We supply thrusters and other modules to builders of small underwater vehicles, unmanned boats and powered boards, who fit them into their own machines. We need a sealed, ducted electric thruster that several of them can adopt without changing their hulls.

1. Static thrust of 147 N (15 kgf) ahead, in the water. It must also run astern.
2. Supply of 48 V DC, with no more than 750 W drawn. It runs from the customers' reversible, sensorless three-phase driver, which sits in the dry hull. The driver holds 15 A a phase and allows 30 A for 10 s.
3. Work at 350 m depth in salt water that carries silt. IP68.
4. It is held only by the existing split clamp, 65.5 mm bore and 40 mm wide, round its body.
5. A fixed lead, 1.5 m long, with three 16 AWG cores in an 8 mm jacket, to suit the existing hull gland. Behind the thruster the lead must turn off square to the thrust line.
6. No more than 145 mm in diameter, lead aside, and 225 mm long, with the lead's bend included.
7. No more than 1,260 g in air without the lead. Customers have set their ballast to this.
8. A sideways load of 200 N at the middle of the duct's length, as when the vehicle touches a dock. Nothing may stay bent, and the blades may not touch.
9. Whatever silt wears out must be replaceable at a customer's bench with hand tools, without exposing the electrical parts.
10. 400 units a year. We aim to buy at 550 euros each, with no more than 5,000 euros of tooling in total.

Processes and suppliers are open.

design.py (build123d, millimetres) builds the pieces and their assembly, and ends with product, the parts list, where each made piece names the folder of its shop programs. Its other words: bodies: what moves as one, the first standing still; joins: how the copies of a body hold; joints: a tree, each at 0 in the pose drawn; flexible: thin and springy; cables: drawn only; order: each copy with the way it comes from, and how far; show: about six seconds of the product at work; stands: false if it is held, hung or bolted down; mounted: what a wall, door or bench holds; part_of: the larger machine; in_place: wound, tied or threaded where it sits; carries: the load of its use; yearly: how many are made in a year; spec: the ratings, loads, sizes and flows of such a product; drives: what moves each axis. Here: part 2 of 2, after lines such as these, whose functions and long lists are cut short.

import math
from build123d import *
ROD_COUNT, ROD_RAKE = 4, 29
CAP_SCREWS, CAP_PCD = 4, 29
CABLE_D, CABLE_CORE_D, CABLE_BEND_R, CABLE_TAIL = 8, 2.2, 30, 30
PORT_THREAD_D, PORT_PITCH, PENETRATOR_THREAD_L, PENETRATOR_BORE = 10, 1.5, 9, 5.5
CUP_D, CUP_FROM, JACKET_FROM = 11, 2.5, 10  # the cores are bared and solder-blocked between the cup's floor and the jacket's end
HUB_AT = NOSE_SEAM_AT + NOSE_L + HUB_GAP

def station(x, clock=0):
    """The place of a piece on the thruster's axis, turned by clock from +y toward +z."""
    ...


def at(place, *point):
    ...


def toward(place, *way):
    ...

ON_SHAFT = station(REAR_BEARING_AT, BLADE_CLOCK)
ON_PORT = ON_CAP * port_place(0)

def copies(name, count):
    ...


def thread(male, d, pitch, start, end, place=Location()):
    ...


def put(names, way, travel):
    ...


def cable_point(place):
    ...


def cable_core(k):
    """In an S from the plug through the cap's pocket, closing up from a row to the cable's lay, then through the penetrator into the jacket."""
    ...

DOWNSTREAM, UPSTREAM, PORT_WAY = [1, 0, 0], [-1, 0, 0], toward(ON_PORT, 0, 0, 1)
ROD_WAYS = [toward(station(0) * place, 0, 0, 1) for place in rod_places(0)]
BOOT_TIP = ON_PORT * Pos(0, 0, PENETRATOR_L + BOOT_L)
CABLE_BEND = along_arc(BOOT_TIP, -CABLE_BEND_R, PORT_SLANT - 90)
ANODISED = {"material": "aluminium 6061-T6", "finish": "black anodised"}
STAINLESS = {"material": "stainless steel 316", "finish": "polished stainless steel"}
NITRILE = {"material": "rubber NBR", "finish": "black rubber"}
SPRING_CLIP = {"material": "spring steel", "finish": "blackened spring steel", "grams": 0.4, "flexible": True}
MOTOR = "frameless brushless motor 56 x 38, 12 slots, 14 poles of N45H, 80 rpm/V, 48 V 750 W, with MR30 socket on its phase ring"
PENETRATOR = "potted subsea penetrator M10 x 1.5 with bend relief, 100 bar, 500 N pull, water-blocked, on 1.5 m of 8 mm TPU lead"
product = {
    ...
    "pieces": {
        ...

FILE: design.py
        "Rotor core": {"folder": "rotor_core", "material": "free-cutting steel 11SMnPb30", "finish": "nickel"},
        "Stator stack": {"bought": MOTOR, "material": "laminated silicon steel", "finish": "steel", "grams": 210},
        "Stator winding": {"bought": MOTOR, "material": "enamelled copper on slot liners", "finish": "copper", "grams": 110},
        "Thermal filling": {"bought": "heat-conducting potting epoxy", "material": "epoxy", "finish": "grey plastic", "grams": 22},
        "Magnet ring": {"bought": MOTOR, "material": "neodymium", "finish": "nickel", "grams": 65},
        "Front bearing outer": {"bought": "BEARING 6000"},
        "Front bearing inner": {"bought": "BEARING 6000"},
        "Rear bearing outer": {"bought": "BEARING 607"},
        "Rear bearing inner": {"bought": "BEARING 607"},
        "Wave washer": {"bought": "wave spring washer for bearing 607, 18.6 x 14.2 x 0.2, free height 1.7", "material": "spring steel", "finish": "bright steel", "grams": 0.2, "flexible": True},
        "Circlip": {"bought": "shaft circlip DIN 471 10 x 1, groove 9.6 x 1.1", **SPRING_CLIP},
        "Core circlip": {"bought": "shaft circlip DIN 471 9 x 1, groove 8.6 x 1.1", **SPRING_CLIP},
        "Key": {"bought": "round-ended key 3 x 3 x 10 to DIN 6885, C45", "material": "steel C45", "finish": "steel", "grams": 0.66},
        "Drive pin": {"bought": "ISO2338 3x16", **STAINLESS},
        "Plate dowel": {"bought": "ISO2338 3x10", **STAINLESS},
        "Cap dowel": {"bought": "ISO2338 3x20", **STAINLESS},
        "Outer seal": {"bought": "rotary pressure shaft seal 10 x 20 x 5, PTFE lip, FKM jacket, 50 bar", "material": "rubber FKM", "finish": "brown rubber", "grams": 2},
        "Inner seal": {"bought": "rotary pressure shaft seal 10 x 18 x 4, PTFE lip, FKM jacket, 50 bar", "material": "rubber FKM", "finish": "brown rubber", "grams": 1.5},
        "Seal grease": {"bought": "waterproof silicone grease", "material": "silicone grease", "finish": "amber plastic", "grams": 0.2},
        "Body O-ring": {"bought": "ORING 58x1.5", **NITRILE},
        "Cap O-ring": {"bought": "ORING 52x1.5", **NITRILE},
        "Carrier O-ring": {"bought": "ORING 26x1.5", **NITRILE},
        "Sleeve O-ring": {"bought": "ORING 6x1", **NITRILE},
        "Penetrator O-ring": {"bought": "ORING 11x1.5", **NITRILE},
        "Penetrator": {"bought": PENETRATOR, **ANODISED, "grams": 5.5, "threads": [thread(True, PORT_THREAD_D, PORT_PITCH, 0, -PENETRATOR_THREAD_L)]},
        "Cable potting": {"bought": PENETRATOR, "material": "TPU", "finish": "black rubber", "grams": 2},
        "Phase socket": {"bought": MOTOR, "material": "PA6", "finish": "yellow plastic", "grams": 1},
        "Phase plug": {"bought": "MR30 keyed 3-pole plug, 15 A, 30 A peak", "material": "PA6", "finish": "yellow plastic", "grams": 1},
        "Duct screw": {"bought": "ISO7045 M3x8", **STAINLESS},
        "Cap screw": {"bought": "ISO4762 M3x25"},
    },
    "bodies": {"pod": ["Motor housing-1"],
               "rotor": ["Shaft-1", "Circlip-1", "Key-1", "Rotor core-1", "Core circlip-1", "Magnet ring-1", "Front bearing inner-1",
                         "Rear bearing inner-1", "Seal sleeve-1", "Sleeve O-ring-1", "Thrust washer-1", "Drive pin-1", "Propeller-1", "Propeller nut-1"]},
    # Nut, drive pin, rotor core and rods are set with medium-strength locking compound, which a spanner, drift or puller undoes.
    # So are the screws and the penetrator's thread, which are not listed
    # Torques in N m: nose 15, by a strap wrench on its plain band and never by the duct; seal carrier 5, propeller nut 3, penetrator 3.5,
    # rods 0.5, cap screws 0.5, duct screws 0.5.
    "joins": [["Propeller nut-1", "Shaft-1", "glue"],  # the pin, not the nut, carries the torque, ahead and astern
              ["Drive pin-1", "Shaft-1", "glue"],
              *[[rod, "Nose-1", "glue"] for rod in copies("Rod", ROD_COUNT)],  # it also keeps the sea from the bare thread
              ["Stator stack-1", "Motor housing-1", "glue"], ["Thermal filling-1", "Stator winding-1", "glue"],
              ["Cable potting-1", "Penetrator-1", "glue"], ["Phase plug-1", "Phase socket-1", "press"],  # the plug is held by its sprung contacts
              ["Plate dowel-1", "Bearing plate-1", "press"], ["Cap dowel-1", "Bearing plate-1", "press"],
              ["Inner seal-1", "Seal carrier-1", "press"], ["Outer seal-1", "Seal carrier-1", "press"],
              ["Rotor core-1", "Shaft-1", "glue"], ["Magnet ring-1", "Rotor core-1", "glue"],  # the key drives, the circlip retains
              ["Front bearing inner-1", "Shaft-1", "press"], ["Rear bearing inner-1", "Shaft-1", "press"]],
    # Ahead is positive: clockwise as seen from the duct's outlet.
    "joints": [{"name": "propeller", "type": "hinge", "on": "pod", "moves": "rotor", "at": at(station(HUB_AT), 0, 0, 0), "axis": UPSTREAM}],
    # Direct drive: 1.9 N m at about 2800 rpm is 560 W at the shaft from 730 W, and gives about 160 N of static thrust.
    # Losses in W: copper 95, seals and bearings 25, iron and magnets 20, driver 15, cable 15. The water holds the winding about 30 K above itself.
    "drives": [{"joint": "propeller", "by": ["Stator stack-1", "Magnet ring-1"], "rated": 1.9, "peak": 3.2, "speed": 18000, "brake": False}],
    # Supply: 48 V DC, 15.6 A, from the vehicle, through its fuse and the contactor that its stop circuit opens,
    # to a reversible sensorless 30 A driver. The driver is the vehicle's; the pod has no board, brake or sensor.
    # The driver trips on a locked rotor, and after 10 s above the rated current.
    # Motor: phases U, V, W, sinusoidal, 14.6 A each and 24.5 A at peak torque, by the 1.5 m TPU cable (3 x 16 AWG) and its keyed plug to the socket on the winding.
    "cables": [
        # Each core has 50 mm more, coiled in the cap's side pockets, so that the plug is reached with the cap drawn off
        *[{"d": CABLE_CORE_D, "finish": colour, "through": cable_core(k)} for k, colour in ((-1, "red rubber"), (0, "yellow rubber"), (1, "blue rubber"))],
        # Only the cable's first stretch is laid out; the rest weighs about 120 g more
        {"d": CABLE_D, "finish": "black rubber",
         "through": [cable_point(place) for place in (ON_PORT * Pos(0, 0, JACKET_FROM), BOOT_TIP, CABLE_BEND, CABLE_BEND * Pos(0, 0, CABLE_TAIL))]}],
    "order": [
        {"put": ["Motor housing-1"]},
        put(["Stator stack-1", "Stator winding-1", "Phase socket-1"], DOWNSTREAM, 70),
        {"put": ["Thermal filling-1"], "in_place": "poured"},  # round a mandrel that covers the wall's holes, with the socket's slot sealed
        put(["Body O-ring-1", "Body O-ring-2"], DOWNSTREAM, 25),
        {"group": "plate", "steps": [{"put": ["Bearing plate-1"]}, put("Plate dowel-1", DOWNSTREAM, 15), put("Cap dowel-1", UPSTREAM, 25),
                                     put(["Body O-ring-3", "Body O-ring-4"], DOWNSTREAM, 25)]},
        put("@plate", UPSTREAM, 30),
        {"group": "penetrator", "steps": [{"put": ["Penetrator-1", "Cable potting-1"]}, put("Penetrator O-ring-1", toward(ON_PORT, 0, 0, -1), 15)]},
        {"group": "cap", "steps": [{"put": ["End cap-1"]}, put(["Cap O-ring-1", "Cap O-ring-2"], DOWNSTREAM, 20), put("@penetrator", PORT_WAY, 25)]},
        put("Phase plug-1", UPSTREAM, 25),  # soldered to the cores once they are through the cap; cap, cable and plug are one spare part
        put("@cap", UPSTREAM, 25),
        put(copies("Cap screw", CAP_SCREWS), DOWNSTREAM, 90),
        put("Wave washer-1", DOWNSTREAM, 70),
        {"group": "cartridge", "steps": [
            {"put": ["Seal carrier-1"]}, put("Inner seal-1", DOWNSTREAM, 20), {"put": ["Seal grease-1"], "in_place": "poured"},
            put("Lantern ring-1", DOWNSTREAM, 15), put("Outer seal-1", DOWNSTREAM, 15), put(copies("Carrier O-ring", 2), UPSTREAM, 20)]},
        {"group": "spindle", "steps": [
            {"put": ["Shaft-1"]}, put(["Front bearing outer-1", "Front bearing inner-1"], UPSTREAM, 80), put("Circlip-1", UPSTREAM, 70),
            put("Sleeve O-ring-1", DOWNSTREAM, 55), put("Seal sleeve-1", DOWNSTREAM, 65),  # on waterproof grease
            put("Key-1", toward(ON_SHAFT, 1, 0, 0), 10)]},
        {"group": "magnet rotor", "steps": [{"put": ["Rotor core-1"]}, put("Magnet ring-1", DOWNSTREAM, 45)]},
        {"group": "nose", "steps": [
            {"put": ["Nose-1"]}, put("@spindle", DOWNSTREAM, 100), put("@magnet rotor", UPSTREAM, 55), put("Core circlip-1", UPSTREAM, 15),
            put(["Rear bearing outer-1", "Rear bearing inner-1"], UPSTREAM, 15),  # 0.5 kN, with the shaft standing on its tip
            put("@cartridge", DOWNSTREAM, 80)]},  # over a fitting cone that covers thread, pin hole and the seal sleeve's end
        put("@nose", DOWNSTREAM, 65),  # on a guide, against the magnets' pull; unscrewed with the rotor on it, it lays the cap's screws open
        *[put(name, way, 20) for name, way in zip(copies("Rod", ROD_COUNT), ROD_WAYS)],  # turned in by a soft collet
        put("Thrust washer-1", DOWNSTREAM, 50),
        put("Drive pin-1", toward(ON_SHAFT, 1, 0, 0), 25),
        put("Propeller-1", DOWNSTREAM, 50),  # on waterproof grease
        put("Propeller nut-1", DOWNSTREAM, 15),
        put("Duct-1", DOWNSTREAM, 75),
        *[put(name, way, 20) for name, way in zip(copies("Duct screw", ROD_COUNT), ROD_WAYS)],
    ],
    "show": [{"move": {"propeller": 1800}, "seconds": 3.5}, {"move": {"propeller": 720}, "seconds": 2.5}],
    "carries": [{"on": ["Propeller-1"], "newtons": 147, "way": UPSTREAM}],
    "stands": False,
    "mounted": ["Motor housing-1"],
    "part_of": "underwater vehicle",
    "spec": {"grams": 1260, "volts": 48, "watts": 750, "ip": 68,
             "loads": [{"joint": "propeller", "newton_metres": 3.2}, {"on": "Duct-1", "newtons": 200, "way": [0, 1, 0]}]},
}
